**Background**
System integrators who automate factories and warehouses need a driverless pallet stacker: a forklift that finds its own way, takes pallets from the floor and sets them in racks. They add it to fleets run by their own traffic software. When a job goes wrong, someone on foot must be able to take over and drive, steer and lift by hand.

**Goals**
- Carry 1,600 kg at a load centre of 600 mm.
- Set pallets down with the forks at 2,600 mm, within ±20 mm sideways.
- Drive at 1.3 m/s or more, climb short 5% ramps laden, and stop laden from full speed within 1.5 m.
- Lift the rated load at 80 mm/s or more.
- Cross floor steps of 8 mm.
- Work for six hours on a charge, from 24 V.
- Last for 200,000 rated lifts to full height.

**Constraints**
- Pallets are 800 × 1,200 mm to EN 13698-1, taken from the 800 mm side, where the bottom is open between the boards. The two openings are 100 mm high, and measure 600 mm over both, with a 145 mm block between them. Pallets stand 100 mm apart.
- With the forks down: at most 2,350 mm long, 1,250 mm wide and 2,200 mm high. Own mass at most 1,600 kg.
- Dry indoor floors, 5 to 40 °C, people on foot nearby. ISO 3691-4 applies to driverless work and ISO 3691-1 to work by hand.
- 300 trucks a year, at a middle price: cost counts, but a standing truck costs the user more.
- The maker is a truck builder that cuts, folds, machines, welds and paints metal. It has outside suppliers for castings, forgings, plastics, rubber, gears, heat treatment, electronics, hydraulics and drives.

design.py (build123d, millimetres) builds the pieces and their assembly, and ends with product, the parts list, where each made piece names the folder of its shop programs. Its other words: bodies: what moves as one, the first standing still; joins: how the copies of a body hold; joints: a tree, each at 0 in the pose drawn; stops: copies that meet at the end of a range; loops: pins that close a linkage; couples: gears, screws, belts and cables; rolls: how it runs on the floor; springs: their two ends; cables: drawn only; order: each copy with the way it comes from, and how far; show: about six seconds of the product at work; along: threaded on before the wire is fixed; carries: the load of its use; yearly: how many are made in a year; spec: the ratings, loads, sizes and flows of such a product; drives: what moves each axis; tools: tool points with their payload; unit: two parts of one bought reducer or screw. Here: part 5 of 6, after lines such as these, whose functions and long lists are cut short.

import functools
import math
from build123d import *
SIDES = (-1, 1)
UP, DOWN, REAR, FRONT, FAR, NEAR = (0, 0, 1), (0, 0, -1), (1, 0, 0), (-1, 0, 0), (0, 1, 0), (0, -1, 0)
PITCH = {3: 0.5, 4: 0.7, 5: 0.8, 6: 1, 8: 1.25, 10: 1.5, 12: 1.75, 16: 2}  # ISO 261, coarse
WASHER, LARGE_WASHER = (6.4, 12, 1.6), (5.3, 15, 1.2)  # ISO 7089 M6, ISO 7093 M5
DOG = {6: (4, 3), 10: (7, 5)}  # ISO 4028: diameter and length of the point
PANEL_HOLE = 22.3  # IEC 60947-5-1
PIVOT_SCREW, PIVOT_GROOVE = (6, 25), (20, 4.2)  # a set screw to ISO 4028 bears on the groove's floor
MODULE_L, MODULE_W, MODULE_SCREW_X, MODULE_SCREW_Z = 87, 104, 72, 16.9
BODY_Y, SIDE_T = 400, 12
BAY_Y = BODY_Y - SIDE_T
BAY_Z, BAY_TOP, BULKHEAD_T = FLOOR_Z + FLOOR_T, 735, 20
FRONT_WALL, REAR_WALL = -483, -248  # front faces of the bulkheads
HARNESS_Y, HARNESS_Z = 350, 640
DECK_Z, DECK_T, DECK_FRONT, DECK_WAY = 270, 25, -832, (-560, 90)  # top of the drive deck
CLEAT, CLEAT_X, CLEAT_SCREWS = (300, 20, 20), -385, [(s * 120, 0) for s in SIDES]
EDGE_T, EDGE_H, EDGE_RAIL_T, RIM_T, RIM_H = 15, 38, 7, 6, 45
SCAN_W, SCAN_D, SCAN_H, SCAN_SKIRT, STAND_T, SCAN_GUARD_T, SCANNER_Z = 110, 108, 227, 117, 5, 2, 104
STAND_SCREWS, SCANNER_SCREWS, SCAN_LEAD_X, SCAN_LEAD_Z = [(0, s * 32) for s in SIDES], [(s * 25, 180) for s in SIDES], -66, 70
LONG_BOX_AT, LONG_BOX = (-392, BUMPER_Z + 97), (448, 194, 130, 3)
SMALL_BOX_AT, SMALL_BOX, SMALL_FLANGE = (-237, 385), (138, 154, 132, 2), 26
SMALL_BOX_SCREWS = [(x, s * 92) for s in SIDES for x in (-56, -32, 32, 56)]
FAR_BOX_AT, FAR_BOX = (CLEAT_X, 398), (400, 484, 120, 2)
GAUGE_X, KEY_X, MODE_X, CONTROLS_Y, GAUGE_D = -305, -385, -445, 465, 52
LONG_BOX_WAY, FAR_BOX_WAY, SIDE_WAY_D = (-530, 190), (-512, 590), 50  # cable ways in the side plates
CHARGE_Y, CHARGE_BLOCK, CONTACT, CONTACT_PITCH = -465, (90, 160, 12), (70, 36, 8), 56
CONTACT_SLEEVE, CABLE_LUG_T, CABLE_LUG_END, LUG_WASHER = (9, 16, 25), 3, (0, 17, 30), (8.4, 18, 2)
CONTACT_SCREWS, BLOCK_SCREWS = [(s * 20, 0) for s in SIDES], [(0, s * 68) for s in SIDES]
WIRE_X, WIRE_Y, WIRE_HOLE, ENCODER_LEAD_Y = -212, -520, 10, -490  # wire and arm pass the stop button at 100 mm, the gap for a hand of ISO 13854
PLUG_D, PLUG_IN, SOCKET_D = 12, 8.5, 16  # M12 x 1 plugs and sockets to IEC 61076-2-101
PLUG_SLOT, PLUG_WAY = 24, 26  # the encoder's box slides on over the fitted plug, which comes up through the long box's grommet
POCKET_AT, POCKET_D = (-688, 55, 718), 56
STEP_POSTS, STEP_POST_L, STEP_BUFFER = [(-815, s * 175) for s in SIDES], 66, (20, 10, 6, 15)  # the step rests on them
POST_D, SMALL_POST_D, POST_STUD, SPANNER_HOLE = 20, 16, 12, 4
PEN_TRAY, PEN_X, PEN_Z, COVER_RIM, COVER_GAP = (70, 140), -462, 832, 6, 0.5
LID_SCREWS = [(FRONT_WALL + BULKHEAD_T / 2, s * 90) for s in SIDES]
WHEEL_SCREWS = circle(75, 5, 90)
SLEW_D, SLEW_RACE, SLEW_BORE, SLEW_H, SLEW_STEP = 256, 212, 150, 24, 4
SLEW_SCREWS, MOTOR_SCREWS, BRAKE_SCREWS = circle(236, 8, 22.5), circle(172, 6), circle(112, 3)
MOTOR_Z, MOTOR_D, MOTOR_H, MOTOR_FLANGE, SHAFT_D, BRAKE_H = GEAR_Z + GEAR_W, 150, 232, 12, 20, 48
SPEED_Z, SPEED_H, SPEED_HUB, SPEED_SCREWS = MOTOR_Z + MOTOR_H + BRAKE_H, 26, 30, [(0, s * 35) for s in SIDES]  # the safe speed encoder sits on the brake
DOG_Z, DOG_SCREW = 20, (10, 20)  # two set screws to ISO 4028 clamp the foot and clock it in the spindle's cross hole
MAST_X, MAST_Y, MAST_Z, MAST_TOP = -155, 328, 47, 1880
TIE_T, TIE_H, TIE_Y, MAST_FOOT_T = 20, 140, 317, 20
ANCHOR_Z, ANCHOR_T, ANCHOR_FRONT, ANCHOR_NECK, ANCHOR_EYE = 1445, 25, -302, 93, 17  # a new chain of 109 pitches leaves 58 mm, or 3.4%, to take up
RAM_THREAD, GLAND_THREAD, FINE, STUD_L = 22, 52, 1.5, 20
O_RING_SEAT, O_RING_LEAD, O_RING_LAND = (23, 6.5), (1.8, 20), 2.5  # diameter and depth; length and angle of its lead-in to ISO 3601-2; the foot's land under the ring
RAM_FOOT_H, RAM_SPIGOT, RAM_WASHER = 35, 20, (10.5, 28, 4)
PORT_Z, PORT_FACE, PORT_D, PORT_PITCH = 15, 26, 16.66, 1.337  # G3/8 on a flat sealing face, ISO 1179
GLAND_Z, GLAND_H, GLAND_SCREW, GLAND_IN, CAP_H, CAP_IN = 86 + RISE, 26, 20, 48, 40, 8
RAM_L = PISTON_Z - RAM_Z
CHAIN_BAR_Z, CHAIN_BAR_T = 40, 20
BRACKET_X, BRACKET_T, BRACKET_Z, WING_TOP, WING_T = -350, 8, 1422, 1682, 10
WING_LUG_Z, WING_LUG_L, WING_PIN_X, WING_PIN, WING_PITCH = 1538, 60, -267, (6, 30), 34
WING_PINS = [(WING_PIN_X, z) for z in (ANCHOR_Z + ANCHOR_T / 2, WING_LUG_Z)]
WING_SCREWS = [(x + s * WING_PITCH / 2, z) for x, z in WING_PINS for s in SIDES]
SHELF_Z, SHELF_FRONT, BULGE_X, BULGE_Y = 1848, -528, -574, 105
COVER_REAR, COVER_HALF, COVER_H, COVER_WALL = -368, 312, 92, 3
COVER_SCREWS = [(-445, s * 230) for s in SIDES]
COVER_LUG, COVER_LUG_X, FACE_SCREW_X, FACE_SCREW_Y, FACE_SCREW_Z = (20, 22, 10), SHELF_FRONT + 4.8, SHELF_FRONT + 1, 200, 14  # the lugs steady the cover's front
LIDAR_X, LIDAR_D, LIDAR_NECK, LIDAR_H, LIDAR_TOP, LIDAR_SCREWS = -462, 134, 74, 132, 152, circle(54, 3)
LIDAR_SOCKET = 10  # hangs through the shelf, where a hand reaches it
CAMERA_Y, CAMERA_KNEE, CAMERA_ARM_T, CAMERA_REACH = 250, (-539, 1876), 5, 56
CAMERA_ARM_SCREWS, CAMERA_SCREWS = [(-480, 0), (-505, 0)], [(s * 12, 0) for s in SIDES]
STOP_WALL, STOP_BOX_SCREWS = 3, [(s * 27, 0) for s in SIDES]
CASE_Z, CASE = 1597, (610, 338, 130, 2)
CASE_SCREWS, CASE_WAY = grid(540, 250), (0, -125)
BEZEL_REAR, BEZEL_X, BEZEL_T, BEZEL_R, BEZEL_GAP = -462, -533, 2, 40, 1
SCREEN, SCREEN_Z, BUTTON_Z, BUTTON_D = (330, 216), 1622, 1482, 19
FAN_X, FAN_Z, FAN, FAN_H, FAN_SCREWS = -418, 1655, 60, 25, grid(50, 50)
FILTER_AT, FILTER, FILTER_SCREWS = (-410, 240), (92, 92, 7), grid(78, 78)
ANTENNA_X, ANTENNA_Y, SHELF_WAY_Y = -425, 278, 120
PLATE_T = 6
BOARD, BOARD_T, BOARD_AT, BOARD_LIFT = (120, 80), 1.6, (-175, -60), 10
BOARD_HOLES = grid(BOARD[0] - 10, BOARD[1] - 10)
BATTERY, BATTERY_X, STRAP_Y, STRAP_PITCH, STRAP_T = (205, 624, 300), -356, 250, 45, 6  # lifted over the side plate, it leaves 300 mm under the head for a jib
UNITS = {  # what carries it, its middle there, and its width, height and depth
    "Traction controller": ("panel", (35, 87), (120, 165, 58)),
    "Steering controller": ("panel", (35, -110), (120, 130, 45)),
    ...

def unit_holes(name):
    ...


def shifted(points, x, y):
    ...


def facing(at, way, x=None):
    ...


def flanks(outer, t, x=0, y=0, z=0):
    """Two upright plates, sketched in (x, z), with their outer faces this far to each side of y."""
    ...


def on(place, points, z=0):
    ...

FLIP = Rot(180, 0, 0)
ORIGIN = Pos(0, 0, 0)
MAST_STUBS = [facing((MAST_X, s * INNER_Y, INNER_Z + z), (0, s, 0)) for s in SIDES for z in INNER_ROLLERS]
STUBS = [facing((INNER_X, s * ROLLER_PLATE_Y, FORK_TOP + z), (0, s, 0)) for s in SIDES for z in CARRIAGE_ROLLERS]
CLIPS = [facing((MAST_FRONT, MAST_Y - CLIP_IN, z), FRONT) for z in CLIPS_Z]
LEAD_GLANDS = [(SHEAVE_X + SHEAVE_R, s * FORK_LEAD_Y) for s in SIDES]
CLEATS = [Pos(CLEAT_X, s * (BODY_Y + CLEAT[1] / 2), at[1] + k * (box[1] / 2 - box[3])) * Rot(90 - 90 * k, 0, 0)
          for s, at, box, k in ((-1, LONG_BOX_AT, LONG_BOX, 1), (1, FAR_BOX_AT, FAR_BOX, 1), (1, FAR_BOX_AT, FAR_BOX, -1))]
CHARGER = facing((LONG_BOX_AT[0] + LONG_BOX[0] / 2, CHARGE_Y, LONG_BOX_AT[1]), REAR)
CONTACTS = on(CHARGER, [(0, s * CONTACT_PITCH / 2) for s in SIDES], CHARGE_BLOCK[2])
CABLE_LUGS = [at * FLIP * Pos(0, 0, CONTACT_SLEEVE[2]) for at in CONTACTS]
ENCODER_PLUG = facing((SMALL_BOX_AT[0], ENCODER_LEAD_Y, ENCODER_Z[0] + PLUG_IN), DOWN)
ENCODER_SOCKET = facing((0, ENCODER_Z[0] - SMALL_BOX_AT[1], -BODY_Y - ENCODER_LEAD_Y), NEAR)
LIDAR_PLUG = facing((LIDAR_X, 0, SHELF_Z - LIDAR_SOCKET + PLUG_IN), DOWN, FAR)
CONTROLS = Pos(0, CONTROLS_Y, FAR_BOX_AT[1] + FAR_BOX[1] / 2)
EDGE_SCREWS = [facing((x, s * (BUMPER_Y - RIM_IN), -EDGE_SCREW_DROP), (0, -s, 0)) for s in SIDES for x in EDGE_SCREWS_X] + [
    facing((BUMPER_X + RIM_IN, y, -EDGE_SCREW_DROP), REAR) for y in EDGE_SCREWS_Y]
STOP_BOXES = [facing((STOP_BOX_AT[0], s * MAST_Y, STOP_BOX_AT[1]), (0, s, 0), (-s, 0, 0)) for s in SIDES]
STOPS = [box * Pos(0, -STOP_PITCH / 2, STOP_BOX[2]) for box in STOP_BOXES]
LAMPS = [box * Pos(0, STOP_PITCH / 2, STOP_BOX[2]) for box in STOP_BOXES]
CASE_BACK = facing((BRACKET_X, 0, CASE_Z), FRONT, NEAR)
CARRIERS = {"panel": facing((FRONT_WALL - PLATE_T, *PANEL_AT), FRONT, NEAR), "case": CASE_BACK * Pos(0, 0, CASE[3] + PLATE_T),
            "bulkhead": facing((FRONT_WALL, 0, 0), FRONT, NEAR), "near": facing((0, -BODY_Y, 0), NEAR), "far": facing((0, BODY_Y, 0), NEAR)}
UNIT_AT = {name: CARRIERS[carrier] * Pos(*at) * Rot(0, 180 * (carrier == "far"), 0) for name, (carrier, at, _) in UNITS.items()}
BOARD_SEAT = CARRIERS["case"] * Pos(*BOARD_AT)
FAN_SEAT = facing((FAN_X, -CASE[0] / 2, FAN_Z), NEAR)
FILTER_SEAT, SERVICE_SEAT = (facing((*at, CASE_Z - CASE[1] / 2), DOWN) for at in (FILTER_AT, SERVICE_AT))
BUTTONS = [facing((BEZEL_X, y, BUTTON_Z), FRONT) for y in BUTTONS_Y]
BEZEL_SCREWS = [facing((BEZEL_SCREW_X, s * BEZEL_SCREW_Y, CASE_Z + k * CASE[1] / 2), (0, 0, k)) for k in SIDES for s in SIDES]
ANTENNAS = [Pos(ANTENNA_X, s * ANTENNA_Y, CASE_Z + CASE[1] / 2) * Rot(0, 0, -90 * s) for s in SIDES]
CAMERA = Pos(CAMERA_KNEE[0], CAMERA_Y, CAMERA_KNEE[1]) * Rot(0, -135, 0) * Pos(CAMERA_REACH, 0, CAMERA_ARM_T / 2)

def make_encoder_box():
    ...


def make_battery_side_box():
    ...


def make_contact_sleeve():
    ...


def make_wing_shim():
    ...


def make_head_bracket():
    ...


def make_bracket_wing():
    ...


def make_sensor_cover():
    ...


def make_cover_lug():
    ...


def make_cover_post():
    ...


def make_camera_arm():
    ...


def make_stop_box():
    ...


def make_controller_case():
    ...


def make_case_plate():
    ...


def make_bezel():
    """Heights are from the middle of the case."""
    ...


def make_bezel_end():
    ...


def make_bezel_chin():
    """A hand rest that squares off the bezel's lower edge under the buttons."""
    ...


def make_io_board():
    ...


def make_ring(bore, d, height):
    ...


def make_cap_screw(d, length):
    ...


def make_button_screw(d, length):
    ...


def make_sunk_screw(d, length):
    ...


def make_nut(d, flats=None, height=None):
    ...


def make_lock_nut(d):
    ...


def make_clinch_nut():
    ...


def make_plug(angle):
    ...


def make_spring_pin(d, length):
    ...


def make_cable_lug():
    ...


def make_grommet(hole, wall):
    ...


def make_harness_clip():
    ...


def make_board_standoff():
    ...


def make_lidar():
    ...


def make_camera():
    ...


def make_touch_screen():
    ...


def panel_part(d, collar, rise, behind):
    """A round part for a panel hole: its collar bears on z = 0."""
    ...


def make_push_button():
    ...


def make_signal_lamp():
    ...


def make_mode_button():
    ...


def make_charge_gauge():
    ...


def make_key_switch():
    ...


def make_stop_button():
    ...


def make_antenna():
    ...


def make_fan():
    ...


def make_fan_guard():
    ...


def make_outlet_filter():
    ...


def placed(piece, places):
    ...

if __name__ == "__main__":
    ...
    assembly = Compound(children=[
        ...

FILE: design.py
        *placed(make_ring(*WASHER), [p for at in CONTACTS for p in on(at * FLIP, CONTACT_SCREWS, CHARGE_BLOCK[2])] + on(CHARGER, BLOCK_SCREWS, CHARGE_BLOCK[2])),  # Block washer
        *placed(make_lock_nut(6), [p for at in CONTACTS for p in on(at * FLIP, CONTACT_SCREWS, CHARGE_BLOCK[2] + WASHER[2])]),  # Contact nut
        *placed(make_sunk_screw(8, 50), [at * Pos(0, 0, CONTACT[2]) for at in CONTACTS]),  # Terminal screw
        *placed(make_contact_sleeve(), [at * FLIP for at in CONTACTS]),  # Contact sleeve
        *placed(make_cable_lug(), CABLE_LUGS),  # Cable lug
        *placed(make_ring(*LUG_WASHER), [at * Pos(0, 0, CABLE_LUG_T) for at in CABLE_LUGS]),  # Terminal washer
        *placed(make_nut(8), [at * Pos(0, 0, CABLE_LUG_T + LUG_WASHER[2]) for at in CABLE_LUGS]),  # Terminal nut
        *placed(make_button_screw(6, 25), on(CHARGER, BLOCK_SCREWS, CHARGE_BLOCK[2] + WASHER[2])),  # Block screw
        *placed(make_lock_nut(6), on(CHARGER * FLIP, BLOCK_SCREWS, LONG_BOX[3])),  # Block nut
        facing((SMALL_BOX_AT[0], -BODY_Y - SMALL_BOX[2], SMALL_BOX_AT[1]), FAR, FRONT) * make_encoder_box(),  # Encoder box-1
        *placed(make_button_screw(5, 12), on(CARRIERS["near"], shifted(SMALL_BOX_SCREWS, *SMALL_BOX_AT), SMALL_BOX[3])),  # Encoder box screw
        facing((FAR_BOX_AT[0], BODY_Y + FAR_BOX[2], FAR_BOX_AT[1]), NEAR) * make_battery_side_box(),  # Battery side box-1
        *placed(make_button_screw(6, 16), [p for at, box in zip(CLEATS, (LONG_BOX, FAR_BOX, FAR_BOX)) for p in on(at, CLEAT_SCREWS, box[3])]),  # Box screw
        CONTROLS * Pos(GAUGE_X, 0, 0) * make_charge_gauge(),  # Charge gauge-1
        CONTROLS * Pos(GAUGE_X, 0, -FAR_BOX[3]) * FLIP * make_ring(GAUGE_D, 60, 8),  # Gauge nut-1
        CONTROLS * Pos(KEY_X, 0, 0) * make_key_switch(),  # Key switch-1
        CONTROLS * Pos(MODE_X, 0, 0) * make_mode_button(),  # Mode button-1
        *placed(make_ring(22, 29, 6), [at * Pos(0, 0, -STOP_WALL) * FLIP for at in STOPS + LAMPS] + [CONTROLS * Pos(x, 0, -FAR_BOX[3]) * FLIP for x in (KEY_X, MODE_X)] + [SERVICE_SEAT * Pos(0, 0, -CASE[3]) * FLIP]),  # Panel nut

        ORIGIN * make_head_bracket(),  # Head bracket-1
        *placed(make_bracket_wing(), flanks(MAST_Y, WING_T)),  # Bracket wing
        *placed(make_button_screw(10, 25), [facing((x, s * MAST_Y, z), (0, s, 0)) for s in SIDES for x, z in WING_SCREWS]),  # Wing screw
        *placed(make_wing_shim(), [facing((x, s * TIE_Y, z), (0, s, 0)) for s in SIDES for x, z in WING_PINS]),  # Wing shim
        *placed(make_spring_pin(*WING_PIN), [facing((x, s * MAST_Y, z), (0, s, 0)) for s in SIDES for x, z in WING_PINS]),  # Wing pin
        *placed(make_stop_box(), STOP_BOXES),  # Stop box
        *placed(make_cap_screw(4, 12), [p for at in STOP_BOXES for p in on(at, STOP_BOX_SCREWS, STOP_WALL)]),  # Stop box screw
        *placed(make_ring(PANEL_HOLE, 62, 1), STOPS),  # Stop collar
        *placed(make_stop_button(), [at * Pos(0, 0, 1) for at in STOPS]),  # Stop button
        *placed(make_signal_lamp(), LAMPS),  # Signal lamp
        Pos(LIDAR_X, 0, SHELF_Z) * make_lidar(),  # Lidar-1
        Pos(LIDAR_X, 0, SHELF_Z + COVER_H + 1) * make_ring(LIDAR_D - 14, LIDAR_D, LIDAR_H - COVER_H - 6),  # Lidar window-1
        *placed(make_cap_screw(6, 16), on(Pos(LIDAR_X, 0, SHELF_Z) * FLIP, LIDAR_SCREWS, BRACKET_T)),  # Lidar screw
        LIDAR_PLUG * make_plug(90),  # Lidar plug-1
        Pos(0, 0, SHELF_Z) * make_sensor_cover(),  # Sensor cover-1
        *placed(make_cover_post(), on(ORIGIN, COVER_SCREWS, SHELF_Z)),  # Cover post
        *placed(make_ring(6.4, 14, 1.5), on(ORIGIN, COVER_SCREWS, SHELF_Z + COVER_H) + on(ORIGIN, LID_SCREWS, PEN_Z)),  # Cover washer
        *placed(make_button_screw(6, 12), on(ORIGIN, COVER_SCREWS, SHELF_Z + COVER_H + 1.5)),  # Cover screw
        *placed(make_cover_lug(), [facing((COVER_LUG_X, s * FACE_SCREW_Y, SHELF_Z), REAR) for s in SIDES]),  # Cover lug
        *placed(make_button_screw(5, 12), [facing((FACE_SCREW_X, s * FACE_SCREW_Y, SHELF_Z + FACE_SCREW_Z), FRONT) for s in SIDES]),  # Cover face screw
        Pos(0, CAMERA_Y, 0) * make_camera_arm(),  # Camera arm-1
        *placed(make_cap_screw(5, 12), on(Pos(0, CAMERA_Y, SHELF_Z) * FLIP, CAMERA_ARM_SCREWS, BRACKET_T + CAMERA_ARM_T)),  # Camera arm screw
        CAMERA * make_camera(),  # Camera-1
        *placed(make_button_screw(4, 12), on(CAMERA * FLIP, CAMERA_SCREWS, CAMERA_ARM_T)),  # Camera screw
        CASE_BACK * make_controller_case(),  # Controller case-1
        *placed(make_clinch_nut(), [at * Pos(0, 0, -CASE[3]) * FLIP for at in BEZEL_SCREWS]),  # Clinch nut
        CARRIERS["case"] * make_case_plate(),  # Case plate-1
        *placed(make_cap_screw(8, 16), on(CARRIERS["case"], CASE_SCREWS)),  # Case screw
        *placed(make_board_standoff(), on(BOARD_SEAT, BOARD_HOLES)),  # Board standoff
        BOARD_SEAT * Pos(0, 0, BOARD_LIFT) * make_io_board(),  # IO board-1
        *placed(make_cap_screw(3, 6), on(BOARD_SEAT, BOARD_HOLES, BOARD_LIFT + BOARD_T)),  # Board screw
        FAN_SEAT * Pos(0, 0, -CASE[3]) * make_fan(),  # Fan-1
        FAN_SEAT * make_fan_guard(),  # Fan guard-1
        *placed(make_button_screw(4, 35), on(FAN_SEAT, FAN_SCREWS, 1.6)),  # Fan screw
        *placed(make_lock_nut(4), on(FAN_SEAT * FLIP, FAN_SCREWS, CASE[3] + FAN_H)),  # Fan nut
        FILTER_SEAT * make_outlet_filter(),  # Outlet filter-1
        *placed(make_button_screw(4, 16), on(FILTER_SEAT, FILTER_SCREWS, FILTER[2])),  # Filter screw
        *placed(make_lock_nut(4), on(FILTER_SEAT * FLIP, FILTER_SCREWS, CASE[3])),  # Filter nut
        SERVICE_SEAT * panel_part(22, 30, 16, 24),  # Service socket-1
        *placed(make_antenna(), ANTENNAS),  # Antenna
        *placed(make_nut(10, 14, 3), [at * Pos(0, 0, -CASE[3]) * FLIP for at in ANTENNAS]),  # Antenna nut
        Pos(0, 0, CASE_Z) * make_bezel(),  # Bezel-1
        *placed(make_bezel_end(), flanks(CASE[0] / 2 + BEZEL_GAP + BEZEL_T, BEZEL_T, z=CASE_Z)),  # Bezel end
        Pos(0, 0, CASE_Z) * make_bezel_chin(),  # Bezel chin-1
        *placed(make_ring(5.3, 14, BEZEL_GAP), BEZEL_SCREWS),  # Bezel spacer
        *placed(make_ring(*LARGE_WASHER), [at * Pos(0, 0, BEZEL_GAP + BEZEL_T) for at in BEZEL_SCREWS]),  # Bezel washer
        *placed(make_cap_screw(5, 12), [at * Pos(0, 0, BEZEL_GAP + BEZEL_T + LARGE_WASHER[2]) for at in BEZEL_SCREWS]),  # Bezel screw
        facing((BEZEL_X, 0, SCREEN_Z), FRONT, NEAR) * make_touch_screen(),  # Touch screen-1
        *placed(make_push_button(), BUTTONS),  # Push button
        *placed(make_nut(BUTTON_D, 22, 3), [at * Pos(0, 0, -BEZEL_T) * FLIP for at in BUTTONS]),  # Button nut

        *placed(make_grommet(SIDE_WAY_D, SIDE_T), [facing((x, s * BAY_Y, z), (0, s, 0)) for s, (x, z) in zip(SIDES, (LONG_BOX_WAY, FAR_BOX_WAY))]),  # Side plate grommet
        *placed(make_grommet(36, BULKHEAD_T), [facing((x, HARNESS_Y, HARNESS_Z), REAR) for x in (FRONT_WALL, REAR_WALL)]),  # Bulkhead grommet
        CASE_BACK * Pos(*CASE_WAY, -BRACKET_T) * make_grommet(44, BRACKET_T + CASE[3] + PLATE_T),  # Bracket grommet-1
        Pos(ANTENNA_X, SHELF_WAY_Y, CASE_Z + CASE[1] / 2 - CASE[3]) * make_grommet(22, CASE[3]),  # Case grommet-1
        Pos(WIRE_X, WIRE_Y, SMALL_BOX_AT[1] + SMALL_BOX[1] / 2 - SMALL_BOX[3]) * make_grommet(WIRE_HOLE, SMALL_BOX[3]),  # Encoder grommet-1
        ENCODER_PLUG * make_plug(0),  # Encoder plug-1
        Pos(SMALL_BOX_AT[0], ENCODER_LEAD_Y, LONG_BOX_AT[1] + LONG_BOX[1] / 2 - LONG_BOX[3]) * make_grommet(PLUG_WAY, LONG_BOX[3]),  # Long box grommet-1
        *placed(make_harness_clip(), CLIPS),  # Harness clip
        *placed(make_button_screw(5, 12), [at * Pos(0, 0, 2) for at in CLIPS]),  # Clip screw
    ])


# ---------------------------------------------------------------- pieces

S355, S235, DC01, FREE_CUTTING, ALU_SHEET = "structural steel S355", "mild steel S235", "steel DC01", "free-cutting steel 11SMnPb30", "aluminium 5052-H32"
RED, BLACK, GREY, ZINC, DARK = "#d4100c paint", "#141416 paint", "#1e1f22 paint", "zinc steel", "#26282b plastic"


def made(material, finish, names):
    return {name: {"folder": name.lower().replace(" ", "_"), "material": material, "finish": finish} for name in names.split(", ")}


def bought(what, material, finish, grams, *threads, **more):
    return {"bought": what, "material": material, "finish": finish, "grams": grams, **({"threads": list(threads)} if threads else {}), **more}


def threads(d, z, points=((0, 0),), place=ORIGIN, pitch=None, male=False):
    return [{"male": male, "d": d, "pitch": pitch or PITCH[d], "from": list((place * Pos(x, y, z[0])).position), "to": list((place * Pos(x, y, z[1])).position)} for x, y in points]


def fine(d, z, male=False, pitch=FINE):
    return threads(d, z, pitch=pitch, male=male)[0]


# Screws in tapped metal, the posts' studs and the cylinders' threads are set with medium thread locker.
STANDARD = {
    "ISO4762 M3x6": "Board screw", "ISO4762 M3x12": "Tilt sensor screw", "ISO4762 M4x12": "Tiller sensor screw, Stop box screw, Speed encoder screw", "ISO4762 M5x10": "Unit screw",
    "ISO4762 M5x12": "Edge screw, Camera arm screw, Bezel screw, Steering sensor screw",
    "ISO4762 M5x16": "Load sensor screw", "ISO4762 M6x16": "Pinion screw, Stand screw, Lidar screw", "ISO4762 M6x20": "Servo screw", "ISO4762 M6x60": "Brake screw", "ISO4762 M6x100": "Leg tip screw",
    "ISO4762 M8x16": "Case screw", "ISO4762 M8x20": "Strap screw, Panel screw", "ISO4762 M8x30": "Slewing screw",
    "ISO4762 M8x70": "Motor screw", "ISO4762 M10x20": "Steering stop screw", "ISO4762 M10x25": "Pack screw", "ISO4762 M10x30": "Castor screw",
    "ISO4762 M10x40": "Wheel screw", "ISO4762 M10x80": "Servo post screw", "ISO7380 M4x16": "Filter screw", "ISO7380 M6x10": "Wire screw", "ISO7380 M10x20": "Ram screw",
    "ISO7380 M4x12": "Camera screw", "ISO7380 M4x35": "Fan screw", "ISO7380 M4x25": "Fork sensor screw", "ISO7380 M5x12": "Encoder box screw, Clip screw, Lead clip screw, Hose clip screw, Cover face screw",
    "ISO7380 M5x16": "Scanner screw", "ISO7380 M5x30": "Guard screw",
    "ISO7380 M6x12": "Lid screw, Cover screw", "ISO7380 M6x16": "Box screw", "ISO7380 M6x25": "Block screw", "ISO7380 M6x60": "Head bolt", "ISO7380 M8x16": "Hood screw",
    "ISO7380 M10x25": "Wing screw", "ISO10642 M4x16": "Leg sensor screw", "ISO10642 M6x30": "Contact screw", "ISO10642 M8x80": "Housing screw", "ISO10642 M12x35": "Bumper screw", "ISO10642 M12x40": "Mast screw",
    "ISO10642 M8x50": "Terminal screw", "ISO10642 M12x60": "Barrel screw", "TAPPING 4.2x16": "Head cover screw", "ISO4032 M8": "Terminal nut", "ISO4035 M16": "Anchor lock nut",
    "ISO10511 M4": "Fan nut, Filter nut", "ISO7040 M6": "Head nut, Block nut, Contact nut", "ISO7040 M16": "Anchor nut",
    "ISO7089 M6": "Block washer, Stand washer", "CLINCH M5": "Clinch nut", "ORING 49.6x2": "Gland O-ring", "ORING 19.6x2": "Ram O-ring", "GLAND M12": "Lead gland",
    "BEARING 6204": "Roller bearing inner, Roller bearing outer", "BEARING 6005": "Swivel bearing inner, Swivel bearing outer",
}
ROLLER = "load roller 85 x 70, polyurethane cast on a steel hub, 700 kg"
CASTOR_UNIT = "sprung swivel castor, top plate 175 x 140, 140 x 50 polyurethane, 800 kg; it gives from 6000 N on, by 10 mm at 20 N/mm"
SLEWING = "sealed four-point slewing bearing 150 x 256 x 28"
GEARBOX = "helical bevel gearbox 24:1 for a 230 mm drive wheel, oil-filled, taper roller bearings, 500 N m"
DRIVE_WHEEL = "drive wheel 230 x 75, polyurethane on a steel rim, five bolts, 1200 kg"
MOTOR = "AC traction motor 24 V 2.3 kW, 3000 rpm, 7.3 N m rated and 20 N m peak, with two encoder channels"
BRAKE = "spring-applied brake 16 N m, 24 V 30 W, bore 20, 128 x 48"
SPEED_ENCODER = "hollow-shaft safety encoder 58 mm, bore 20 with flats, sine and cosine, PL d, 24 V 1 W"
SERVO_UNIT = "servo motor 24 V 400 W, 1.27 N m at 3000 rpm, with 40:1 planetary gearbox and absolute encoder"
GAS_SPRING = "gas spring with eyes 8/18, stroke 80, length 245, 750 N"
MAST_BEARING = "sealed mast guide roller bearing 40 x 77.6 x 38, graded in steps of 0.2"

CARRIAGE_BEARING = "sealed full-complement mast guide roller bearing 40 x 73.6 x 54, graded in steps of 0.2"
HEEL_BEARING = "sealed full-complement mast guide roller bearing 35 x 66 x 28, graded in steps of 0.2"
SHIM_PACK = "pack of shim rings DIN 988, 40 x 50 x 2.5 in steps of 0.5"
CHAIN = "leaf chain BL544 to ISO 4347, 67 kN, 109 pitches"
PORT_SEAL_UNIT, BLEED_SEAL_UNIT = "bonded seal G 3/8, 17.28 x 23.8 x 2.03, nitrile, 400 bar", "bonded seal M6, 6.7 x 11 x 1, nitrile, 400 bar"
STEERING_SENSOR = "slewing ring encoder with pinion, module 2.5, 38 teeth: absolute, multi-turn, two channels, 24 V 1 W, CAN"
ANGLE_SENSOR = "hollow-shaft absolute angle sensor with a bond-on magnet ring, bore 25, 24 V 1 W, CAN"
EDGE = "safety contact edge 22 x 38, EPDM on an aluminium rail, 8k2, bent to the bumper"
SCANNER = "safety laser scanner 270 degrees, 24 V 4 W"
LIDAR = "navigation lidar 360 degrees, 24 V 10 W"

PIECES = {
    **made(S355, RED, "Floor plate, Near side plate, Far side plate, Front bulkhead, Rear bulkhead, Drive deck, Skirt, Leg, Leg cheek, Leg nose, Outrigger, Cleat, "
                      "Battery cradle, Swivel housing, Tiller arm, Tiller lug"),
    **made(S235, RED, "Cylinder guard"),
    **made(S355, BLACK, "Near outer rail, Far outer rail, Mast foot, Mast tie, Top tie, Anchor bar, Inner tie, Yoke, Roller stub, Sheave hanger, Barrel, Barrel cap, "
                        "Barrel collar, Carriage plate, Side bar, Top bar, Roller plate, Heel lug, Chain bar, Wire arm, Fork, Fork bar, Heel plate, Fork gusset, Tip cheek, Fork nose, "
                        "Far heel plate, Far fork bar, Root rib, Wing lug, Yoke gusset, Mast stub, Heel stub"),
    **made("structural steel S420", BLACK, "Near inner rail, Far inner rail"),  # for the pressure of the carriage's rollers
    **made("wear steel 450 HB", BLACK, "Heel track"),
    **made("PC", "clear", "Mast guard"),
    **made(S235, BLACK, "Fork conduit, Hoop, Bumper deck, Bumper rim"),
    **made(S235, GREY, "Head bracket, Bracket wing, Cover lug"),
    **made(S355, GREY, "Scanner stand, Camera arm"),
    **made(DC01, GREY, "Scanner guard, Long box, Encoder box, Battery side box"),
    **made(S355, ZINC, "Rocker, Outer rocker, Servo plate, Battery strap, Tip spacer"),
    **made(DC01, ZINC, "Castor shim, Wing shim"),
    **made(S355, "chrome", "Ram"),
    **made("steel C45", ZINC, "Roller axle, Tilt pin, Sheave, Sheave pin, Ram foot"),
    **made("alloy steel 42CrMo4", "blackened steel", "Tiller spindle"),
    **made("steel C45", "blackened steel", "Ring gear, Pinion, Piston, Gland, Rocker pivot"),
    **made(FREE_CUTTING, ZINC, "Servo post, Hood stay, Step post, Lid post, Cover post"),
    **made("cast steel", RED, "Tiller foot"),
    **made("aluminium 6061-T6", "aluminium", "Power panel, Case plate"),
    **made(ALU_SHEET, GREY, "Controller case, Bezel, Bezel end, Bezel chin"),
    **made("ABS", DARK, "Hood, Lid, Sensor cover"),
    **made("PA6-GF30", "#18181a plastic", "Tiller head, Tiller head cover, Leg tip housing, Stop box"),
    **made("acetal (POM)", "black plastic", "Contact block"),
    **made("copper", "copper", "Charging contact, Contact sleeve"),
    **made("FR4", "green", "IO board"),
    **{name: {"bought": size} for size, names in STANDARD.items() for name in names.split(", ")},
    "Load roller": bought(ROLLER, "steel", "steel", 880),
    "Roller tyre": bought(ROLLER, "polyurethane", "#c8b078 plastic", 220),
    "Roller shim": bought("shim ring DIN 988 20 x 28 x 2", "steel", "steel", 5),
    "Rocker bush": bought("wrapped composite bush with collar, ISO 3547, 20 x 23 x 11.5", "steel with bronze and PTFE lining", "tin-plated steel", 12),
    "Pivot set screw": bought("set screw with dog point ISO 4028 M6 x 25", "steel", ZINC, 4, *threads(6, (PIVOT_SCREW[1] - DOG[6][1], 0), male=True)),
    "Axle pin": bought("slotted spring pin ISO 8752 4 x 36, heavy duty, 11.24 kN", "spring steel", "blackened steel", 2.2),
    "Castor plate": bought(CASTOR_UNIT, "steel", ZINC, 2700),
    "Castor fork": bought(CASTOR_UNIT, "steel", ZINC, 2200),
    "Castor arm": bought(CASTOR_UNIT, "steel", ZINC, 2800),
    "Castor spring": bought(CASTOR_UNIT, "spring steel", "blackened steel", 1100),
    "Castor wheel": bought(CASTOR_UNIT, "polyurethane", "#c8b078 plastic", 2400),
    "Slewing outer ring": bought(SLEWING, "bearing steel 100Cr6", "steel", 2800),
    "Slewing inner ring": bought(SLEWING, "bearing steel 100Cr6", "steel", 3300),
    "Gearbox": bought(GEARBOX, "cast iron", "dark grey paint", 17500, *threads(8, (DECK_Z + SLEW_STEP, DECK_Z + SLEW_STEP - 20), MOTOR_SCREWS)),
    "Gearbox input": bought(GEARBOX, "steel", "steel", 480),
    "Layshaft": bought(GEARBOX, "steel", "steel", 1000),
    "Wheel hub": bought(GEARBOX, "steel", "steel", 3200, *threads(10, (-20, -41), WHEEL_SCREWS)),
    "Drive wheel": bought(DRIVE_WHEEL, "steel", "black paint", 6400),
    "Drive tyre": bought(DRIVE_WHEEL, "polyurethane", "#c8b078 plastic", 1450),
    "Traction stator": bought(MOTOR, "steel", "aluminium", 15500, *threads(6, (MOTOR_H, MOTOR_H - 16), BRAKE_SCREWS)),
    "Traction rotor": bought(MOTOR, "steel", "steel", 6300),
    "Brake": bought(BRAKE, "steel", ZINC, 3300, *threads(4, (BRAKE_H, BRAKE_H - 10), SPEED_SCREWS)),
    "Brake disc": bought(BRAKE, "steel", "steel", 300),
    "Speed encoder": bought(SPEED_ENCODER, "aluminium", "aluminium", 170),
    "Speed encoder hub": bought(SPEED_ENCODER, "steel", "steel", 55),
    "Steering servo": bought(SERVO_UNIT, "aluminium", "black paint", 4000),
    "Steering shaft": bought(SERVO_UNIT, "steel", "steel", 210, *threads(6, (0.3, 18))),
    "Steering sensor": bought(STEERING_SENSOR, "aluminium", "aluminium", 230),
    "Sensor pinion": bought(STEERING_SENSOR, "PA6", "black plastic", 90),
    "Pinion key": bought("parallel key DIN 6885 B 6 x 6 x 16", "steel C45", "steel", 4.5),
    "Pinion washer": bought("large washer ISO 7094 M6", "steel", ZINC, 5),
    "Spindle circlip": bought("shaft circlip DIN 471 25 x 1.2", "spring steel", "blackened steel", 2, flexible=True),
    "Sheave circlip": bought("shaft circlip DIN 471 25 x 1.2", "spring steel", "blackened steel", 2, flexible=True),
    "Ram washer": bought("hardened washer DIN 6340 10.5 x 28 x 4", "steel", ZINC, 17),
    "Tiller set screw": bought("set screw with dog point ISO 4028 M10 x 20", "steel", "blackened steel", 9, *threads(10, (DOG_SCREW[1] - DOG[10][1], 0), male=True)),
    "Wing pin": bought("slotted spring pin ISO 8752 6 x 30, heavy duty, 26.04 kN", "spring steel", "blackened steel", 4),
    "Cable lug": bought("angled tubular cable lug 35 mm2, M8", "copper", "tin-plated copper", 20),
    "Terminal washer": bought("conical washer DIN 6796 M8, pressed flat", "spring steel", ZINC, 3),
    "Bezel spacer": bought("self-adhesive rubber washer 5.3 x 14 x 1", "rubber EPDM", "black rubber", 0.2),
    "Bezel washer": bought("large washer ISO 7093 M5", "steel", ZINC, 1.5),
    "Guard washer": bought("large washer ISO 7093 M5", "steel", "blackened steel", 1.5),
    "Guard spacer": bought("spacer sleeve 5.3 x 10 x 12", "steel", "blackened steel", 5),
    "Keeper pin": bought("slotted spring pin ISO 8752 8 x 80, heavy duty, 42.76 kN", "spring steel", "blackened steel", 19),
    "Lead clamp": bought("rubber-lined strain relief clamp with eye, for a 6 mm cable", "PA6", "black plastic", 12),
    "Lead spring": bought("extension spring with loops 1.2 x 12, 30 coils, free length 56, fitted length 82, 0.56 N/mm", "spring steel", ZINC, 10),
    "Tensioner post": bought("anchor post with eye, M5, 24 to the hole", "steel", ZINC, 7, *threads(5, (0, -10), male=True)),
    "Lead clip": bought("rubber-lined cable clip for 6 mm, with an ear for M5", "steel", ZINC, 5),
    "Hose clip": bought("rubber-lined retaining clip DIN 3016 for 12 mm, with an ear for M5", "steel", ZINC, 9),
    "Encoder plug": bought("circular cable plug M12 A, 5 pins, straight, 60 V, 4 A", "PA6", "black plastic", 23, fine(PLUG_D, (PLUG_IN, 0), True, 1)),
    "Lidar plug": bought("circular cable plug M12 D, 4 pins, angled, 250 V, 4 A", "PA6", "black plastic", 23, fine(PLUG_D, (PLUG_IN, 0), True, 1)),
    "Tilt circlip": bought("shaft circlip DIN 471 16 x 1", "spring steel", "blackened steel", 0.8, flexible=True),
    "Spring circlip": bought("shaft circlip DIN 471 8 x 0.8", "spring steel", "blackened steel", 0.2, flexible=True),
    "Lower spring pin": bought("grooved clevis pin 8 x 90", "steel", ZINC, 38),
    "Upper spring pin": bought("grooved clevis pin 8 x 44", "steel", ZINC, 20),
    "Tiller sensor": bought(ANGLE_SENSOR, "PA6", "black plastic", 70),
    "Tiller sensor ring": bought(ANGLE_SENSOR, "steel", "blackened steel", 30),
    "Stop dowel": bought("hardened parallel pin after ISO 8734 A, 10 h6 x 32", "bearing steel 100Cr6", "steel", 20),
    "Spring spacer": bought("spacer sleeve 8.2 x 11 x 12.5", "PA6", "black plastic", 0.6),
    "Buffer": bought("rubber foot with stud 10 x 8, M4 x 10", "rubber", "black rubber", 3, *threads(4, (0, -10), male=True)),
    "Step buffer": bought("rubber foot with stud 20 x 10, M6 x 15", "rubber", "black rubber", 11, *threads(6, (0, -15), male=True)),
    "Hood washer": bought("rubber washer 8.4 x 20 x 2", "rubber EPDM", "black rubber", 0.6),
    "Cover washer": bought("rubber washer 6.4 x 14 x 1.5", "rubber EPDM", "black rubber", 0.2),
    "Tilt bush": bought("wrapped composite bush 16 x 18 x 10", "steel with bronze and PTFE lining", "tin-plated steel", 4),
    "Sheave bush": bought("wrapped composite bush 25 x 28 x 50", "steel with bronze and PTFE lining", "tin-plated steel", 47),
    "Gas spring tube": bought(GAS_SPRING, "steel", "black paint", 98),
    "Gas spring rod": bought(GAS_SPRING, "steel", "chrome", 62),
    "Tiller switches": bought("tiller switch unit 24 V, CAN: travel rockers, lift, lower, horn, creep, and a sprung belly switch with 5 mm of travel", "PA6", "#303236 plastic", 350),
    "Tilt sensor": bought("inductive safety sensor, block type, range 2.5 mm, two outputs, 24 V 0.5 W", "PBT-GF30", "black plastic", 10),
    "Mast roller inner": bought(MAST_BEARING, "bearing steel 100Cr6", "steel", 330),
    "Mast roller": bought(MAST_BEARING, "bearing steel 100Cr6", "steel", 650),
    "Carriage roller inner": bought(CARRIAGE_BEARING, "bearing steel 100Cr6", "steel", 460),
    "Carriage roller": bought(CARRIAGE_BEARING, "bearing steel 100Cr6", "steel", 730),
    "Heel roller inner": bought(HEEL_BEARING, "bearing steel 100Cr6", "steel", 200),
    "Heel roller": bought(HEEL_BEARING, "bearing steel 100Cr6", "steel", 300),
    "Mast shim": bought(SHIM_PACK, "steel", "steel", 14),
    "Carriage shim": bought(SHIM_PACK, "steel", "steel", 14),
    "Roller circlip": bought("shaft circlip DIN 471 40 x 1.75", "spring steel", "blackened steel", 6, flexible=True),
    "Heel circlip": bought("shaft circlip DIN 471 35 x 1.5", "spring steel", "blackened steel", 4, flexible=True),
    "Chain mast end": bought(CHAIN, "steel", "blackened steel", 65),  # the end links; the run between them, 2.3 kg a chain, is among the cables
    "Chain carriage end": bought(CHAIN, "steel", "blackened steel", 65),
    "Chain anchor": bought("anchor bolt M16 for leaf chain BL544, 67 kN", "alloy steel 42CrMo4", "blackened steel", 250, *threads(16, (ANCHOR_NECK - 2, -34), male=True)),
    "Carriage anchor": bought("short anchor bolt M16 for leaf chain BL544, 67 kN", "alloy steel 42CrMo4", "blackened steel", 130, *threads(16, (8, -21), male=True)),
    "Rod seal": bought("hydraulic rod seal 40 x 50 x 7.3, polyurethane u-cup for a groove to ISO 5597, 400 bar", "TPU", "blue", 4.8),
    "Wiper": bought("press-in rod wiper seal 40 x 48 x 5", "rubber NBR", "black rubber", 6),
    "Guide ring": bought("split guide ring 47 x 50 x 9.7", "acetal (POM)", "brown plastic", 3, flexible=True),
    "Rod guide ring": bought("split guide ring 40 x 43 x 9.7", "acetal (POM)", "brown plastic", 2.6, flexible=True),
    "Port seal ring": bought(PORT_SEAL_UNIT, "steel", ZINC, 2.3),
    "Port seal lip": bought(PORT_SEAL_UNIT, "rubber NBR", "black rubber", 0.2),
    "Bleed seal ring": bought(BLEED_SEAL_UNIT, "steel", ZINC, 0.3),
    "Bleed seal lip": bought(BLEED_SEAL_UNIT, "rubber NBR", "black rubber", 0.02),
    "Bleed screw": bought("bleed screw M6 x 10 with a sealing collar", "steel", ZINC, 6, *threads(6, (0, -10), male=True)),
    "Side plate grommet": bought("grommet for a 50 mm hole in 12 mm", "rubber EPDM", "black rubber", 8),
    "Bulkhead grommet": bought("grommet for a 36 mm hole in 20 mm", "rubber EPDM", "black rubber", 8),
    "Bracket grommet": bought("grommet for a 44 mm hole in 16 mm", "rubber EPDM", "black rubber", 8),
    "Case grommet": bought("grommet for a 22 mm hole in 2 mm", "rubber EPDM", "black rubber", 1.5),
    "Long box grommet": bought("grommet for a 26 mm hole in 3 mm", "rubber EPDM", "black rubber", 2),
    "Encoder grommet": bought("grommet for a 10 mm hole in 2 mm", "rubber EPDM", "black rubber", 0.6),
    "Harness clip": bought("twin cable clip for 2 x 8 mm", "PA6", "black plastic", 3),
    "Rupture valve": bought("hose rupture valve G3/8 with hose nipple, 350 bar", "steel", ZINC, 55, fine(PORT_D, (0, -10), True, PORT_PITCH)),
    "Leg tip sensor": bought("photoelectric sensor with a contact nose, 24 V 1 W", "PC", "#58b888 plastic", 150, *threads(4, (12.4, -1), [(MODULE_SCREW_X, 0)])),
    "Fork tip sensor": bought("photoelectric distance sensor, 24 V 1 W", "PC", "black plastic", 40),
    "Load sensor": bought("flanged capacitive sensor 30 mm, 24 V 0.5 W", "PBT-GF30", "black plastic", 90),
    "Battery": bought("lithium iron phosphate battery 24 V 180 Ah, 500 A peak, in a steel case with lifting eyes, with contactor, protection board, thermistors and CAN", "steel", "dark grey paint", 60000,
                      *threads(8, (BATTERY[2], BATTERY[2] - 18), [(FRONT_WALL + BULKHEAD_T / 2 + STRAP_PITCH - BATTERY_X, s * STRAP_Y) for s in SIDES])),
    "Power pack": bought("hydraulic power pack 24 V 2.5 kW: gear pump 3.4 ml, 6 l tank, strainer, 180 bar relief, check and proportional lowering valve", "steel", "grey paint", 22000),
    "Traction controller": bought("AC motor controller 24 V 250 A with precharge, CAN", "aluminium", "black plastic", 1400),
    "Steering controller": bought("servo controller 24 V 70 A, CAN", "aluminium", "black plastic", 650),
    "Minus busbar": bought("busbar 600 A with four M8 studs on an insulating base", "PBT-GF30", "black plastic", 330),
    "Main contactor": bought("sealed DC contactor 500 A with mirror contact, coil 24 V", "PBT-GF30", "grey plastic", 450),
    "Traction contactor": bought("sealed DC contactor 500 A with mirror contact, coil 24 V", "PBT-GF30", "grey plastic", 450),
    "Pump contactor": bought("DC contactor 250 A, coil 24 V", "PBT-GF30", "grey plastic", 450),
    "Charge contactor": bought("DC contactor 250 A, coil 24 V", "PBT-GF30", "grey plastic", 450),
    "Fuse holder": bought("fuse holder with 400 A strip fuse and 20 A control fuse", "PBT-GF30", "black plastic", 110),
    "Steering fuse": bought("fuse holder with 60 A bolt-down fuse", "PBT-GF30", "black plastic", 45),
    "Pump fuse": bought("fuse holder with 200 A bolt-down fuse", "PBT-GF30", "black plastic", 45),
    "Charge fuse": bought("fuse holder with 125 A bolt-down fuse", "PBT-GF30", "black plastic", 45),
    "Horn": bought("electronic horn 24 V 10 W", "ABS", "black plastic", 120),
    "Computer": bought("fanless industrial computer 24 V 45 W, CAN and Ethernet", "aluminium", "aluminium", 2600),
    "Ethernet switch": bought("Ethernet switch, 5 ports with power over Ethernet, 24 V 3 W", "aluminium", "blue paint", 300),
    "Inertial sensor": bought("inertial sensor, 6 axes, 24 V 1 W", "aluminium", "orange paint", 60),
    "Radio": bought("WLAN client 24 V 5 W", "aluminium", "grey paint", 250),
    "Safety controller": bought("two-channel safety controller 24 V 6 W with speed monitor, and contactor, brake and valve outputs", "PC", "yellow plastic", 600),
    "Converter": bought("isolated DC converter 24 V to 24 V 200 W", "aluminium", "aluminium", 900),
    "Slope sensor": bought("two-channel safety slope sensor with gyroscope, for moving machines, PL d, 24 V 1 W", "aluminium", "aluminium", 250),
    "Height encoder": bought("draw-wire absolute encoder 3 m with reference switch, 24 V 1 W, CAN", "aluminium", "aluminium", 800, *threads(PLUG_D, (0, -PLUG_IN - 1), place=ENCODER_SOCKET, pitch=1)),
    "Edge rail": bought(EDGE, "aluminium 6063-T6", "dark grey paint", 1300, *[t for at in EDGE_SCREWS for t in threads(5, (-RIM_T, -RIM_T - EDGE_RAIL_T), place=at)]),
    "Contact edge": bought(EDGE, "rubber EPDM", "black rubber", 900),
    "Scanner": bought(SCANNER, "aluminium", "yellow paint", 650, *threads(5, (STAND_T - SCAN_D / 2, STAND_T - SCAN_D / 2 + 10), SCANNER_SCREWS, Plane.YZ.location)),
    "Scanner window": bought(SCANNER, "PC", "black plastic", 150),
    "Lidar": bought(LIDAR, "aluminium", GREY, 1100, *threads(6, (0, 12), LIDAR_SCREWS), fine(PLUG_D, (-LIDAR_SOCKET, PLUG_IN + 1 - LIDAR_SOCKET), pitch=1)),
    "Lidar window": bought(LIDAR, "PC", "white plastic", 150),
    "Camera": bought("Ethernet camera with lens hood, 24 V 3 W", "aluminium", "aluminium", 220, *threads(4, (0, 9), CAMERA_SCREWS)),
    "Charge gauge": bought("charge gauge 52 mm, 24 V", "PC", "black plastic", 80, fine(GAUGE_D, (0, -20), True)),
    "Gauge nut": bought("panel nut M52 x 1.5", "PA6", "black plastic", 7, fine(GAUGE_D, (0, 8))),
    "Key switch": bought("key-operated cam switch for a 22 mm hole, 24 V 20 A, 2 NO", "PA6", "chrome", 60, fine(22, (0, -13), True)),
    "Mode button": bought("latching push button for a 22 mm hole, 24 V, 1 NO", "PA6", "green plastic", 30, fine(22, (0, -13), True)),
    "Stop button": bought("one-piece emergency stop button for a 22 mm hole, 40 mm head, 24 V, 2 NC", "PA6", "red plastic", 50, fine(22, (0, -13), True)),
    "Signal lamp": bought("domed LED warning lamp 56 mm for a 22 mm hole, 24 V 1 W", "PC", "#e02020 plastic", 45, fine(22, (0, -13), True)),
    "Stop collar": bought("emergency stop legend plate 62 mm", "PC", "yellow plastic", 3),
    "Panel nut": bought("panel nut M22 x 1.5", "PA6", "grey plastic", 2, fine(22, (0, 6))),
    "Push button": bought("metal push button 19 mm, 24 V, 1 NO", "stainless steel 304", "chrome", 22, fine(BUTTON_D, (0, -14), True, 1)),
    "Button nut": bought("panel nut M19 x 1", "brass C360", "nickel", 3, fine(BUTTON_D, (0, 3), pitch=1)),
    "Touch screen": bought("open-frame touch screen 15.4 inch, 24 V 12 W", "glass", "#8a8c90 plastic", 1500),
    "Board standoff": bought("hexagon standoff M3 x 10, male and female", "brass C360", "brass", 2, *threads(3, (BOARD_LIFT, 3)), *threads(3, (0, -5), male=True)),
    "Fan": bought("fan 60 x 25, 24 V 2 W", "PBT-GF30", "black plastic", 60),
    "Fan guard": bought("finger guard for a 60 mm fan", "steel", "chrome", 22),
    "Outlet filter": bought("outlet grille with filter mat, 92 x 92", "ABS", "black plastic", 35),
    "Service socket": bought("Ethernet panel socket with cap for a 22 mm hole", "PA6", "black plastic", 20, fine(22, (0, -13), True)),
    "Antenna": bought("angled WLAN antenna with M10 stud", "PC", "#c8c8cc plastic", 25, fine(10, (0, -10), True, 1)),
    "Antenna nut": bought("panel nut M10 x 1", "brass C360", "nickel", 2, fine(10, (0, 3), pitch=1)),
}
for piece in ("Lid screw", "Cover screw", "Box screw", "Hood screw", "Head bolt", "Head nut", "Bumper screw", "Barrel screw", "Leg sensor screw", "Block screw", "Guard screw"):
    PIECES[piece]["finish"] = "blackened steel"
for piece in ("Bezel screw", "Fan screw", "Encoder box screw", "Cover face screw"):
    PIECES[piece]["finish"] = ZINC
for piece, planned in {
    "Barrel collar": [fine(GLAND_THREAD, (3, GLAND_SCREW + 1))],
    "Chain bar": threads(12, (0, CHAIN_BAR_T), LEAD_GLANDS, pitch=FINE),
    "Gland": [fine(GLAND_THREAD, (GLAND_H + 4, GLAND_H + GLAND_SCREW), True)],
    "Ram": [fine(RAM_THREAD, (O_RING_SEAT[1], STUD_L + 2)), fine(RAM_THREAD, (RAM_L - O_RING_SEAT[1], RAM_L - STUD_L - 2))],
    "Piston": [fine(RAM_THREAD, (-4, -STUD_L), True)],
    "Ram foot": [fine(RAM_THREAD, (RAM_FOOT_H + O_RING_SEAT[1], RAM_FOOT_H + STUD_L), True)],
    "Hood stay": threads(8, (-2.5, -POST_STUD), male=True), "Step post": threads(6, (-2, -POST_STUD), male=True),
    "Lid post": threads(6, (-2, -POST_STUD), male=True), "Cover post": threads(6, (-2, -BRACKET_T), male=True),
    "Front bulkhead": threads(8, (0, BULKHEAD_T), [POCKET_AT[1:]]) + threads(6, (0, -14), [(y, 0) for _, y in LID_SCREWS], facing((0, BAY_TOP, BULKHEAD_T / 2), FAR)),
    "Drive deck": threads(6, (0, -DECK_T), STEP_POSTS),
    "Head bracket": threads(6, (SHELF_Z, SHELF_Z - BRACKET_T), COVER_SCREWS),
}.items():
    PIECES[piece]["threads"] = planned


def copies(text):
    """'Leg 1 2, Yoke, Stub 3..5' as names of copies; a name without a number is the first copy."""
    names = []
    for item in text.split(", "):
        name = item.rstrip("0123456789. ")
        for run in item[len(name):].split() or ["1"]:
            first, _, last = run.partition("..")
            names += [name] if name[0] == "@" else [f"{name}-{k}" for k in range(int(first), int(last or first) + 1)]
    return names


def join(kind, these, those):
    """Joins each of these to its share of those."""
    these, those = copies(these), copies(those)
    return [[name, those[k * len(those) // len(these)], kind] for k, name in enumerate(these)]


def put(text, way=None, travel=60):
    return {"put": copies(text), **({"from": list(way), "travel": travel} if way else {})}


def lead_in(text, *moves):
    return {"put": copies(text), "path": [list(move) for move in moves]}


def group(name, *steps):
    return {"group": name, "steps": list(steps)}


def toward(place, way=UP):
    return tuple((place * Pos(way)).position - place.position)


# All welds are MAG fillets or butts, TIG on aluminium; the roller stubs' bevels are welded full from behind.
JOINS = [pair for kind, pairs in {
    "weld": [("Leg 1 2, Battery cradle 1 2, Front bulkhead, Rear bulkhead, Near side plate, Far side plate", "Floor plate"), ("Drive deck", "Front bulkhead"),
             ("Front bulkhead, Rear bulkhead, Drive deck, Skirt, Outrigger 1, Cylinder guard 1, Cleat 1", "Near side plate"),
             ("Front bulkhead, Rear bulkhead, Drive deck, Skirt, Outrigger 2, Cylinder guard 2, Cleat 2 3", "Far side plate"),
             ("Leg cheek 1..4", "Leg 1 2"), ("Leg cheek 1..4", "Leg nose 1 2"), ("Tiller lug 1 2", "Tiller arm"),
             ("Mast foot 1, Mast tie 1 2, Top tie", "Near outer rail"), ("Mast foot 2, Mast tie 1 2, Top tie", "Far outer rail"), ("Anchor bar, Wing lug 1 2", "Top tie"),
             ("Inner tie 1 2, Yoke, Yoke gusset 1, Mast stub 1 2, Heel track 1", "Near inner rail"), ("Inner tie 1 2, Yoke, Yoke gusset 2, Mast stub 3 4, Heel track 2", "Far inner rail"),
             ("Sheave hanger 1..4, Yoke gusset 1 2", "Yoke"),
             ("Barrel cap 1 2", "Barrel 1 2"), ("Barrel collar 1 2", "Barrel 1 2"),
             ("Side bar 1 2, Top bar, Roller plate 1 2, Heel lug 1 2, Root rib 1 2, Fork 1 2, Fork bar 1 2, Far fork bar 1 2, Heel plate 1 2, Far heel plate 1 2", "Carriage plate"), ("Roller plate 1 2", "Chain bar"),
             ("Roller stub 1..6", "Roller plate 1 2"), ("Hoop, Wire arm", "Top bar"), ("Fork bar 1 2", "Fork 1 2"), ("Far fork bar 1 2", "Fork 1 2"), ("Heel plate 1 2", "Fork 1 2"), ("Far heel plate 1 2", "Fork 1 2"),
             ("Heel stub 1 2", "Heel lug 1 2"), ("Fork conduit 1 2", "Fork 1 2"), ("Tip cheek 1..4", "Fork 1 2"), ("Fork nose 1 2", "Fork 1 2"), ("Fork gusset 1 2", "Heel plate 1, Far heel plate 2"),
             ("Bumper rim", "Bumper deck"), ("Bracket wing 1 2, Cover lug 1 2", "Head bracket"), ("Bezel end 1 2, Bezel chin", "Bezel")],
    "press": [("Rocker bush 1..4", "Outer rocker 1, Rocker 1 2, Outer rocker 2"), ("Axle pin 1..8", "Roller axle 1..4"),
              ("Keeper pin 1..4", "Sheave hanger 1 2"), ("Roller bearing outer 1..8", "Load roller 1..4"),
              ("Heel roller inner 1 2", "Heel stub 1 2"), ("Swivel bearing outer 1 2", "Swivel housing"),
              ("Swivel bearing inner 1 2", "Tiller spindle"), ("Tilt bush 1 2", "Tiller lug 1 2"), ("Wing pin 1..4", "Bracket wing 1 2"),
              ("Mast roller inner 1..4", "Mast stub 1..4"), ("Carriage roller inner 1..6", "Roller stub 1..6"), ("Sheave bush 1 2", "Sheave 1 2"), ("Sheave pin 1 2", "Sheave hanger 1 2"),
              ("Wiper 1 2", "Gland 1 2"), ("Clinch nut 1..4", "Controller case")],
    "snap": [("Sheave circlip 1 2", "Sheave pin 1 2"), ("Roller circlip 1..6", "Roller stub 1..6"), ("Heel circlip 1 2", "Heel stub 1 2")],
    "linked": [("Chain mast end 1 2", "Chain anchor 1 2"), ("Chain carriage end 1 2", "Carriage anchor 1 2"),
               ("Lead spring 1 2", "Tensioner post 1 2"), ("Lead spring 1 2", "Lead clamp 1 2")],
    "glue": [("Touch screen", "Bezel"), ("Bezel spacer 1..4", "Controller case"),  # acrylic tape
             ("Stop dowel 1 2", "Swivel housing"), ("Stop dowel 3, Tiller sensor ring", "Tiller spindle")],  # retaining compound
}.items() for these, those in pairs for pair in join(kind, these, those)]


# ---------------------------------------------------------------- order of assembly

def unit_steps(which):
    steps, count = [], 0
    for name in UNITS:
        first, count = count + 1, count + len(unit_holes(name))
        if which in (name, UNITS[name][0]):
            steps += [put(name, toward(UNIT_AT[name]), 100), put(f"Unit screw {first}..{count}", toward(UNIT_AT[name]), 100)]
    return steps


def rocker_steps(k, side):
    rollers = []
    for n, which in ((2 * k - 1, "inner"), (2 * k, "outer")):
        rollers += [group(f"{side} {which} roller", put(f"Load roller {n}, Roller tyre {n}"),
                          *[put(f"Roller bearing inner {b}, Roller bearing outer {b}", way) for b, way in ((2 * n - 1, NEAR), (2 * n, FAR))]),
                    put(f"Roller axle {n}", FAR, 100), put(f"Roller shim {2 * n - 1}", FAR, 100), put(f"@{side} {which} roller", FAR, 100), put(f"Roller shim {2 * n}", FAR)]
    near, far = ("Outer rocker", "Rocker") if side == "near" else ("Rocker", "Outer rocker")
    return [group(f"{side} rocker", put(f"{near} {k}"), put(f"Rocker bush {2 * k - 1}", NEAR), *rollers,
                  group(f"{side} bushed rocker", put(f"{far} {k}"), put(f"Rocker bush {2 * k}", FAR)), put(f"@{side} bushed rocker", FAR), put(f"Axle pin {4 * k - 3}..{4 * k}", UP)),
            lead_in(f"@{side} rocker", (9.5, 0, 0), (0, 0, 120)), put(f"Rocker pivot {2 * k - 1}", NEAR), put(f"Rocker pivot {2 * k}", FAR), put(f"Pivot set screw {2 * k - 1} {2 * k}", UP)]


def cylinder_steps(k, side):
    return [group(f"{side} cylinder", put(f"Barrel {k}"), put(f"Barrel cap {k}", UP), put(f"Barrel collar {k}", DOWN),
                  put(f"Bleed seal ring {k}, Bleed seal lip {k}", REAR), put(f"Bleed screw {k}", REAR),
                  group(f"{side} ram", put(f"Piston {k}"), put(f"Guide ring {k}", UP, 100), put(f"Ram {k}", DOWN)),
                  put(f"@{side} ram", DOWN, 1600),
                  group(f"{side} gland", put(f"Gland {k}"), put(f"Rod guide ring {k}", UP), put(f"Rod seal {k}", DOWN), put(f"Wiper {k}", DOWN), put(f"Gland O-ring {k}", UP)),
                  put(f"@{side} gland", DOWN, 250), group(f"{side} ram foot", put(f"Ram foot {k}"), put(f"Ram O-ring {k}", UP)), put(f"@{side} ram foot", DOWN)),
            put(f"@{side} cylinder", UP, 1900), put(f"Ram washer {k}", DOWN, 15), put(f"Ram screw {k}", DOWN, 30),
            put(f"Port seal ring {k}, Port seal lip {k}", FRONT), put(f"Rupture valve {k}", FRONT)]


def mast_rollers():
    return [put(name, toward(at), 200) for n, at in enumerate(MAST_STUBS, 1) for name in (f"Mast shim {n}", f"Mast roller inner {n}, Mast roller {n}")]


def carriage_rollers():
    return [put(name, toward(at), 200) for n, at in enumerate(STUBS, 1)
            for name in (f"Carriage shim {2 * n - 1}", f"Carriage roller inner {n}, Carriage roller {n}", f"Carriage shim {2 * n}", f"Roller circlip {n}")] + [
        lead_in(name, (0, -40 * s, 0), (0, 0, -100)) for k, s in enumerate(SIDES, 1) for name in (f"Heel roller inner {k}, Heel roller {k}", f"Heel circlip {k}")]


BOTH = list(enumerate(("near", "far"), 1))
ORDER = [
    # The chassis is welded in a jig.
    put("Floor plate"), put("Battery cradle 1 2", UP), put("Front bulkhead", UP), put("Rear bulkhead", UP, 700), put("Leg 1 2", DOWN), put("Leg cheek 1..4", UP, 100), put("Leg nose 1 2", REAR),
    put("Drive deck", FRONT), put("Near side plate", NEAR), put("Far side plate", FAR), put("Skirt", FRONT, 300),
    put("Outrigger 1, Cleat 1, Cylinder guard 1", NEAR, 100), put("Outrigger 2, Cleat 2 3, Cylinder guard 2", FAR, 100),
    put("Side plate grommet 1", NEAR), put("Side plate grommet 2", FAR), put("Bulkhead grommet 1", FRONT, 300), put("Bulkhead grommet 2", REAR, 60),
    # Running gear
    *[step for k, side in BOTH for step in rocker_steps(k, side)],
    put("Tip spacer 1..4", REAR), put("Leg tip housing 1 2", REAR, 120), put("Leg tip screw 1..4", REAR, 120), put("Leg tip sensor 1 2", REAR), put("Leg sensor screw 1 2", UP),
    put("Castor shim 1", DOWN, 250), put("Castor shim 2", DOWN, 250), put("Castor plate, Castor fork, Castor arm, Castor spring, Castor wheel", DOWN, 250), put("Castor screw 1..4", DOWN, 250),
    # Drive and steering
    put("Slewing outer ring, Slewing inner ring", UP, 600), put("Slewing screw 1..8", UP, 600), put("Steering stop screw 1 2", DOWN, 260),
    group("wheel drive", put("Gearbox, Gearbox input, Layshaft, Wheel hub"), put("Drive wheel, Drive tyre", NEAR, 200), put("Wheel screw 1..5", NEAR, 200)),
    put("@wheel drive", DOWN, 350), put("Ring gear", UP, 600), put("Traction stator, Traction rotor", UP, 600), put("Motor screw 1..6", UP, 600),
    put("Brake, Brake disc", UP, 300), put("Brake screw 1..3", UP, 300), put("Speed encoder, Speed encoder hub", UP, 300), put("Speed encoder screw 1 2", UP, 300),
    group("steering drive", put("Steering servo, Steering shaft"), put("Pinion key", NEAR), put("Pinion", DOWN), put("Pinion washer", DOWN), put("Pinion screw", DOWN),
          put("Servo plate", DOWN), put("Servo screw 1..4", UP, 300)),
    put("Servo post 1 2", UP, 600), put("@steering drive", UP, 600), put("Servo post screw 1 2", UP, 600),
    put("Steering sensor, Sensor pinion", UP, 600), put("Steering sensor screw 1 2", UP, 600),
    # Mast
    group("mast", put("Near outer rail"), put("Mast tie 1 2, Top tie", FRONT), put("Far outer rail", REAR, 120), put("Anchor bar, Wing lug 1 2", FRONT), put("Mast foot 1 2", DOWN),
          *[step for k, side in BOTH for step in cylinder_steps(k, side)]),
    put("@mast", UP, 1900), put("Mast screw 1..8", REAR, 200), put("Harness clip 1..3", FRONT), put("Clip screw 1..3", FRONT),
    put("Guard spacer 1..6", FRONT), put("Mast guard", FRONT, 150), put("Guard washer 1..6", FRONT), put("Guard screw 1..6", FRONT),
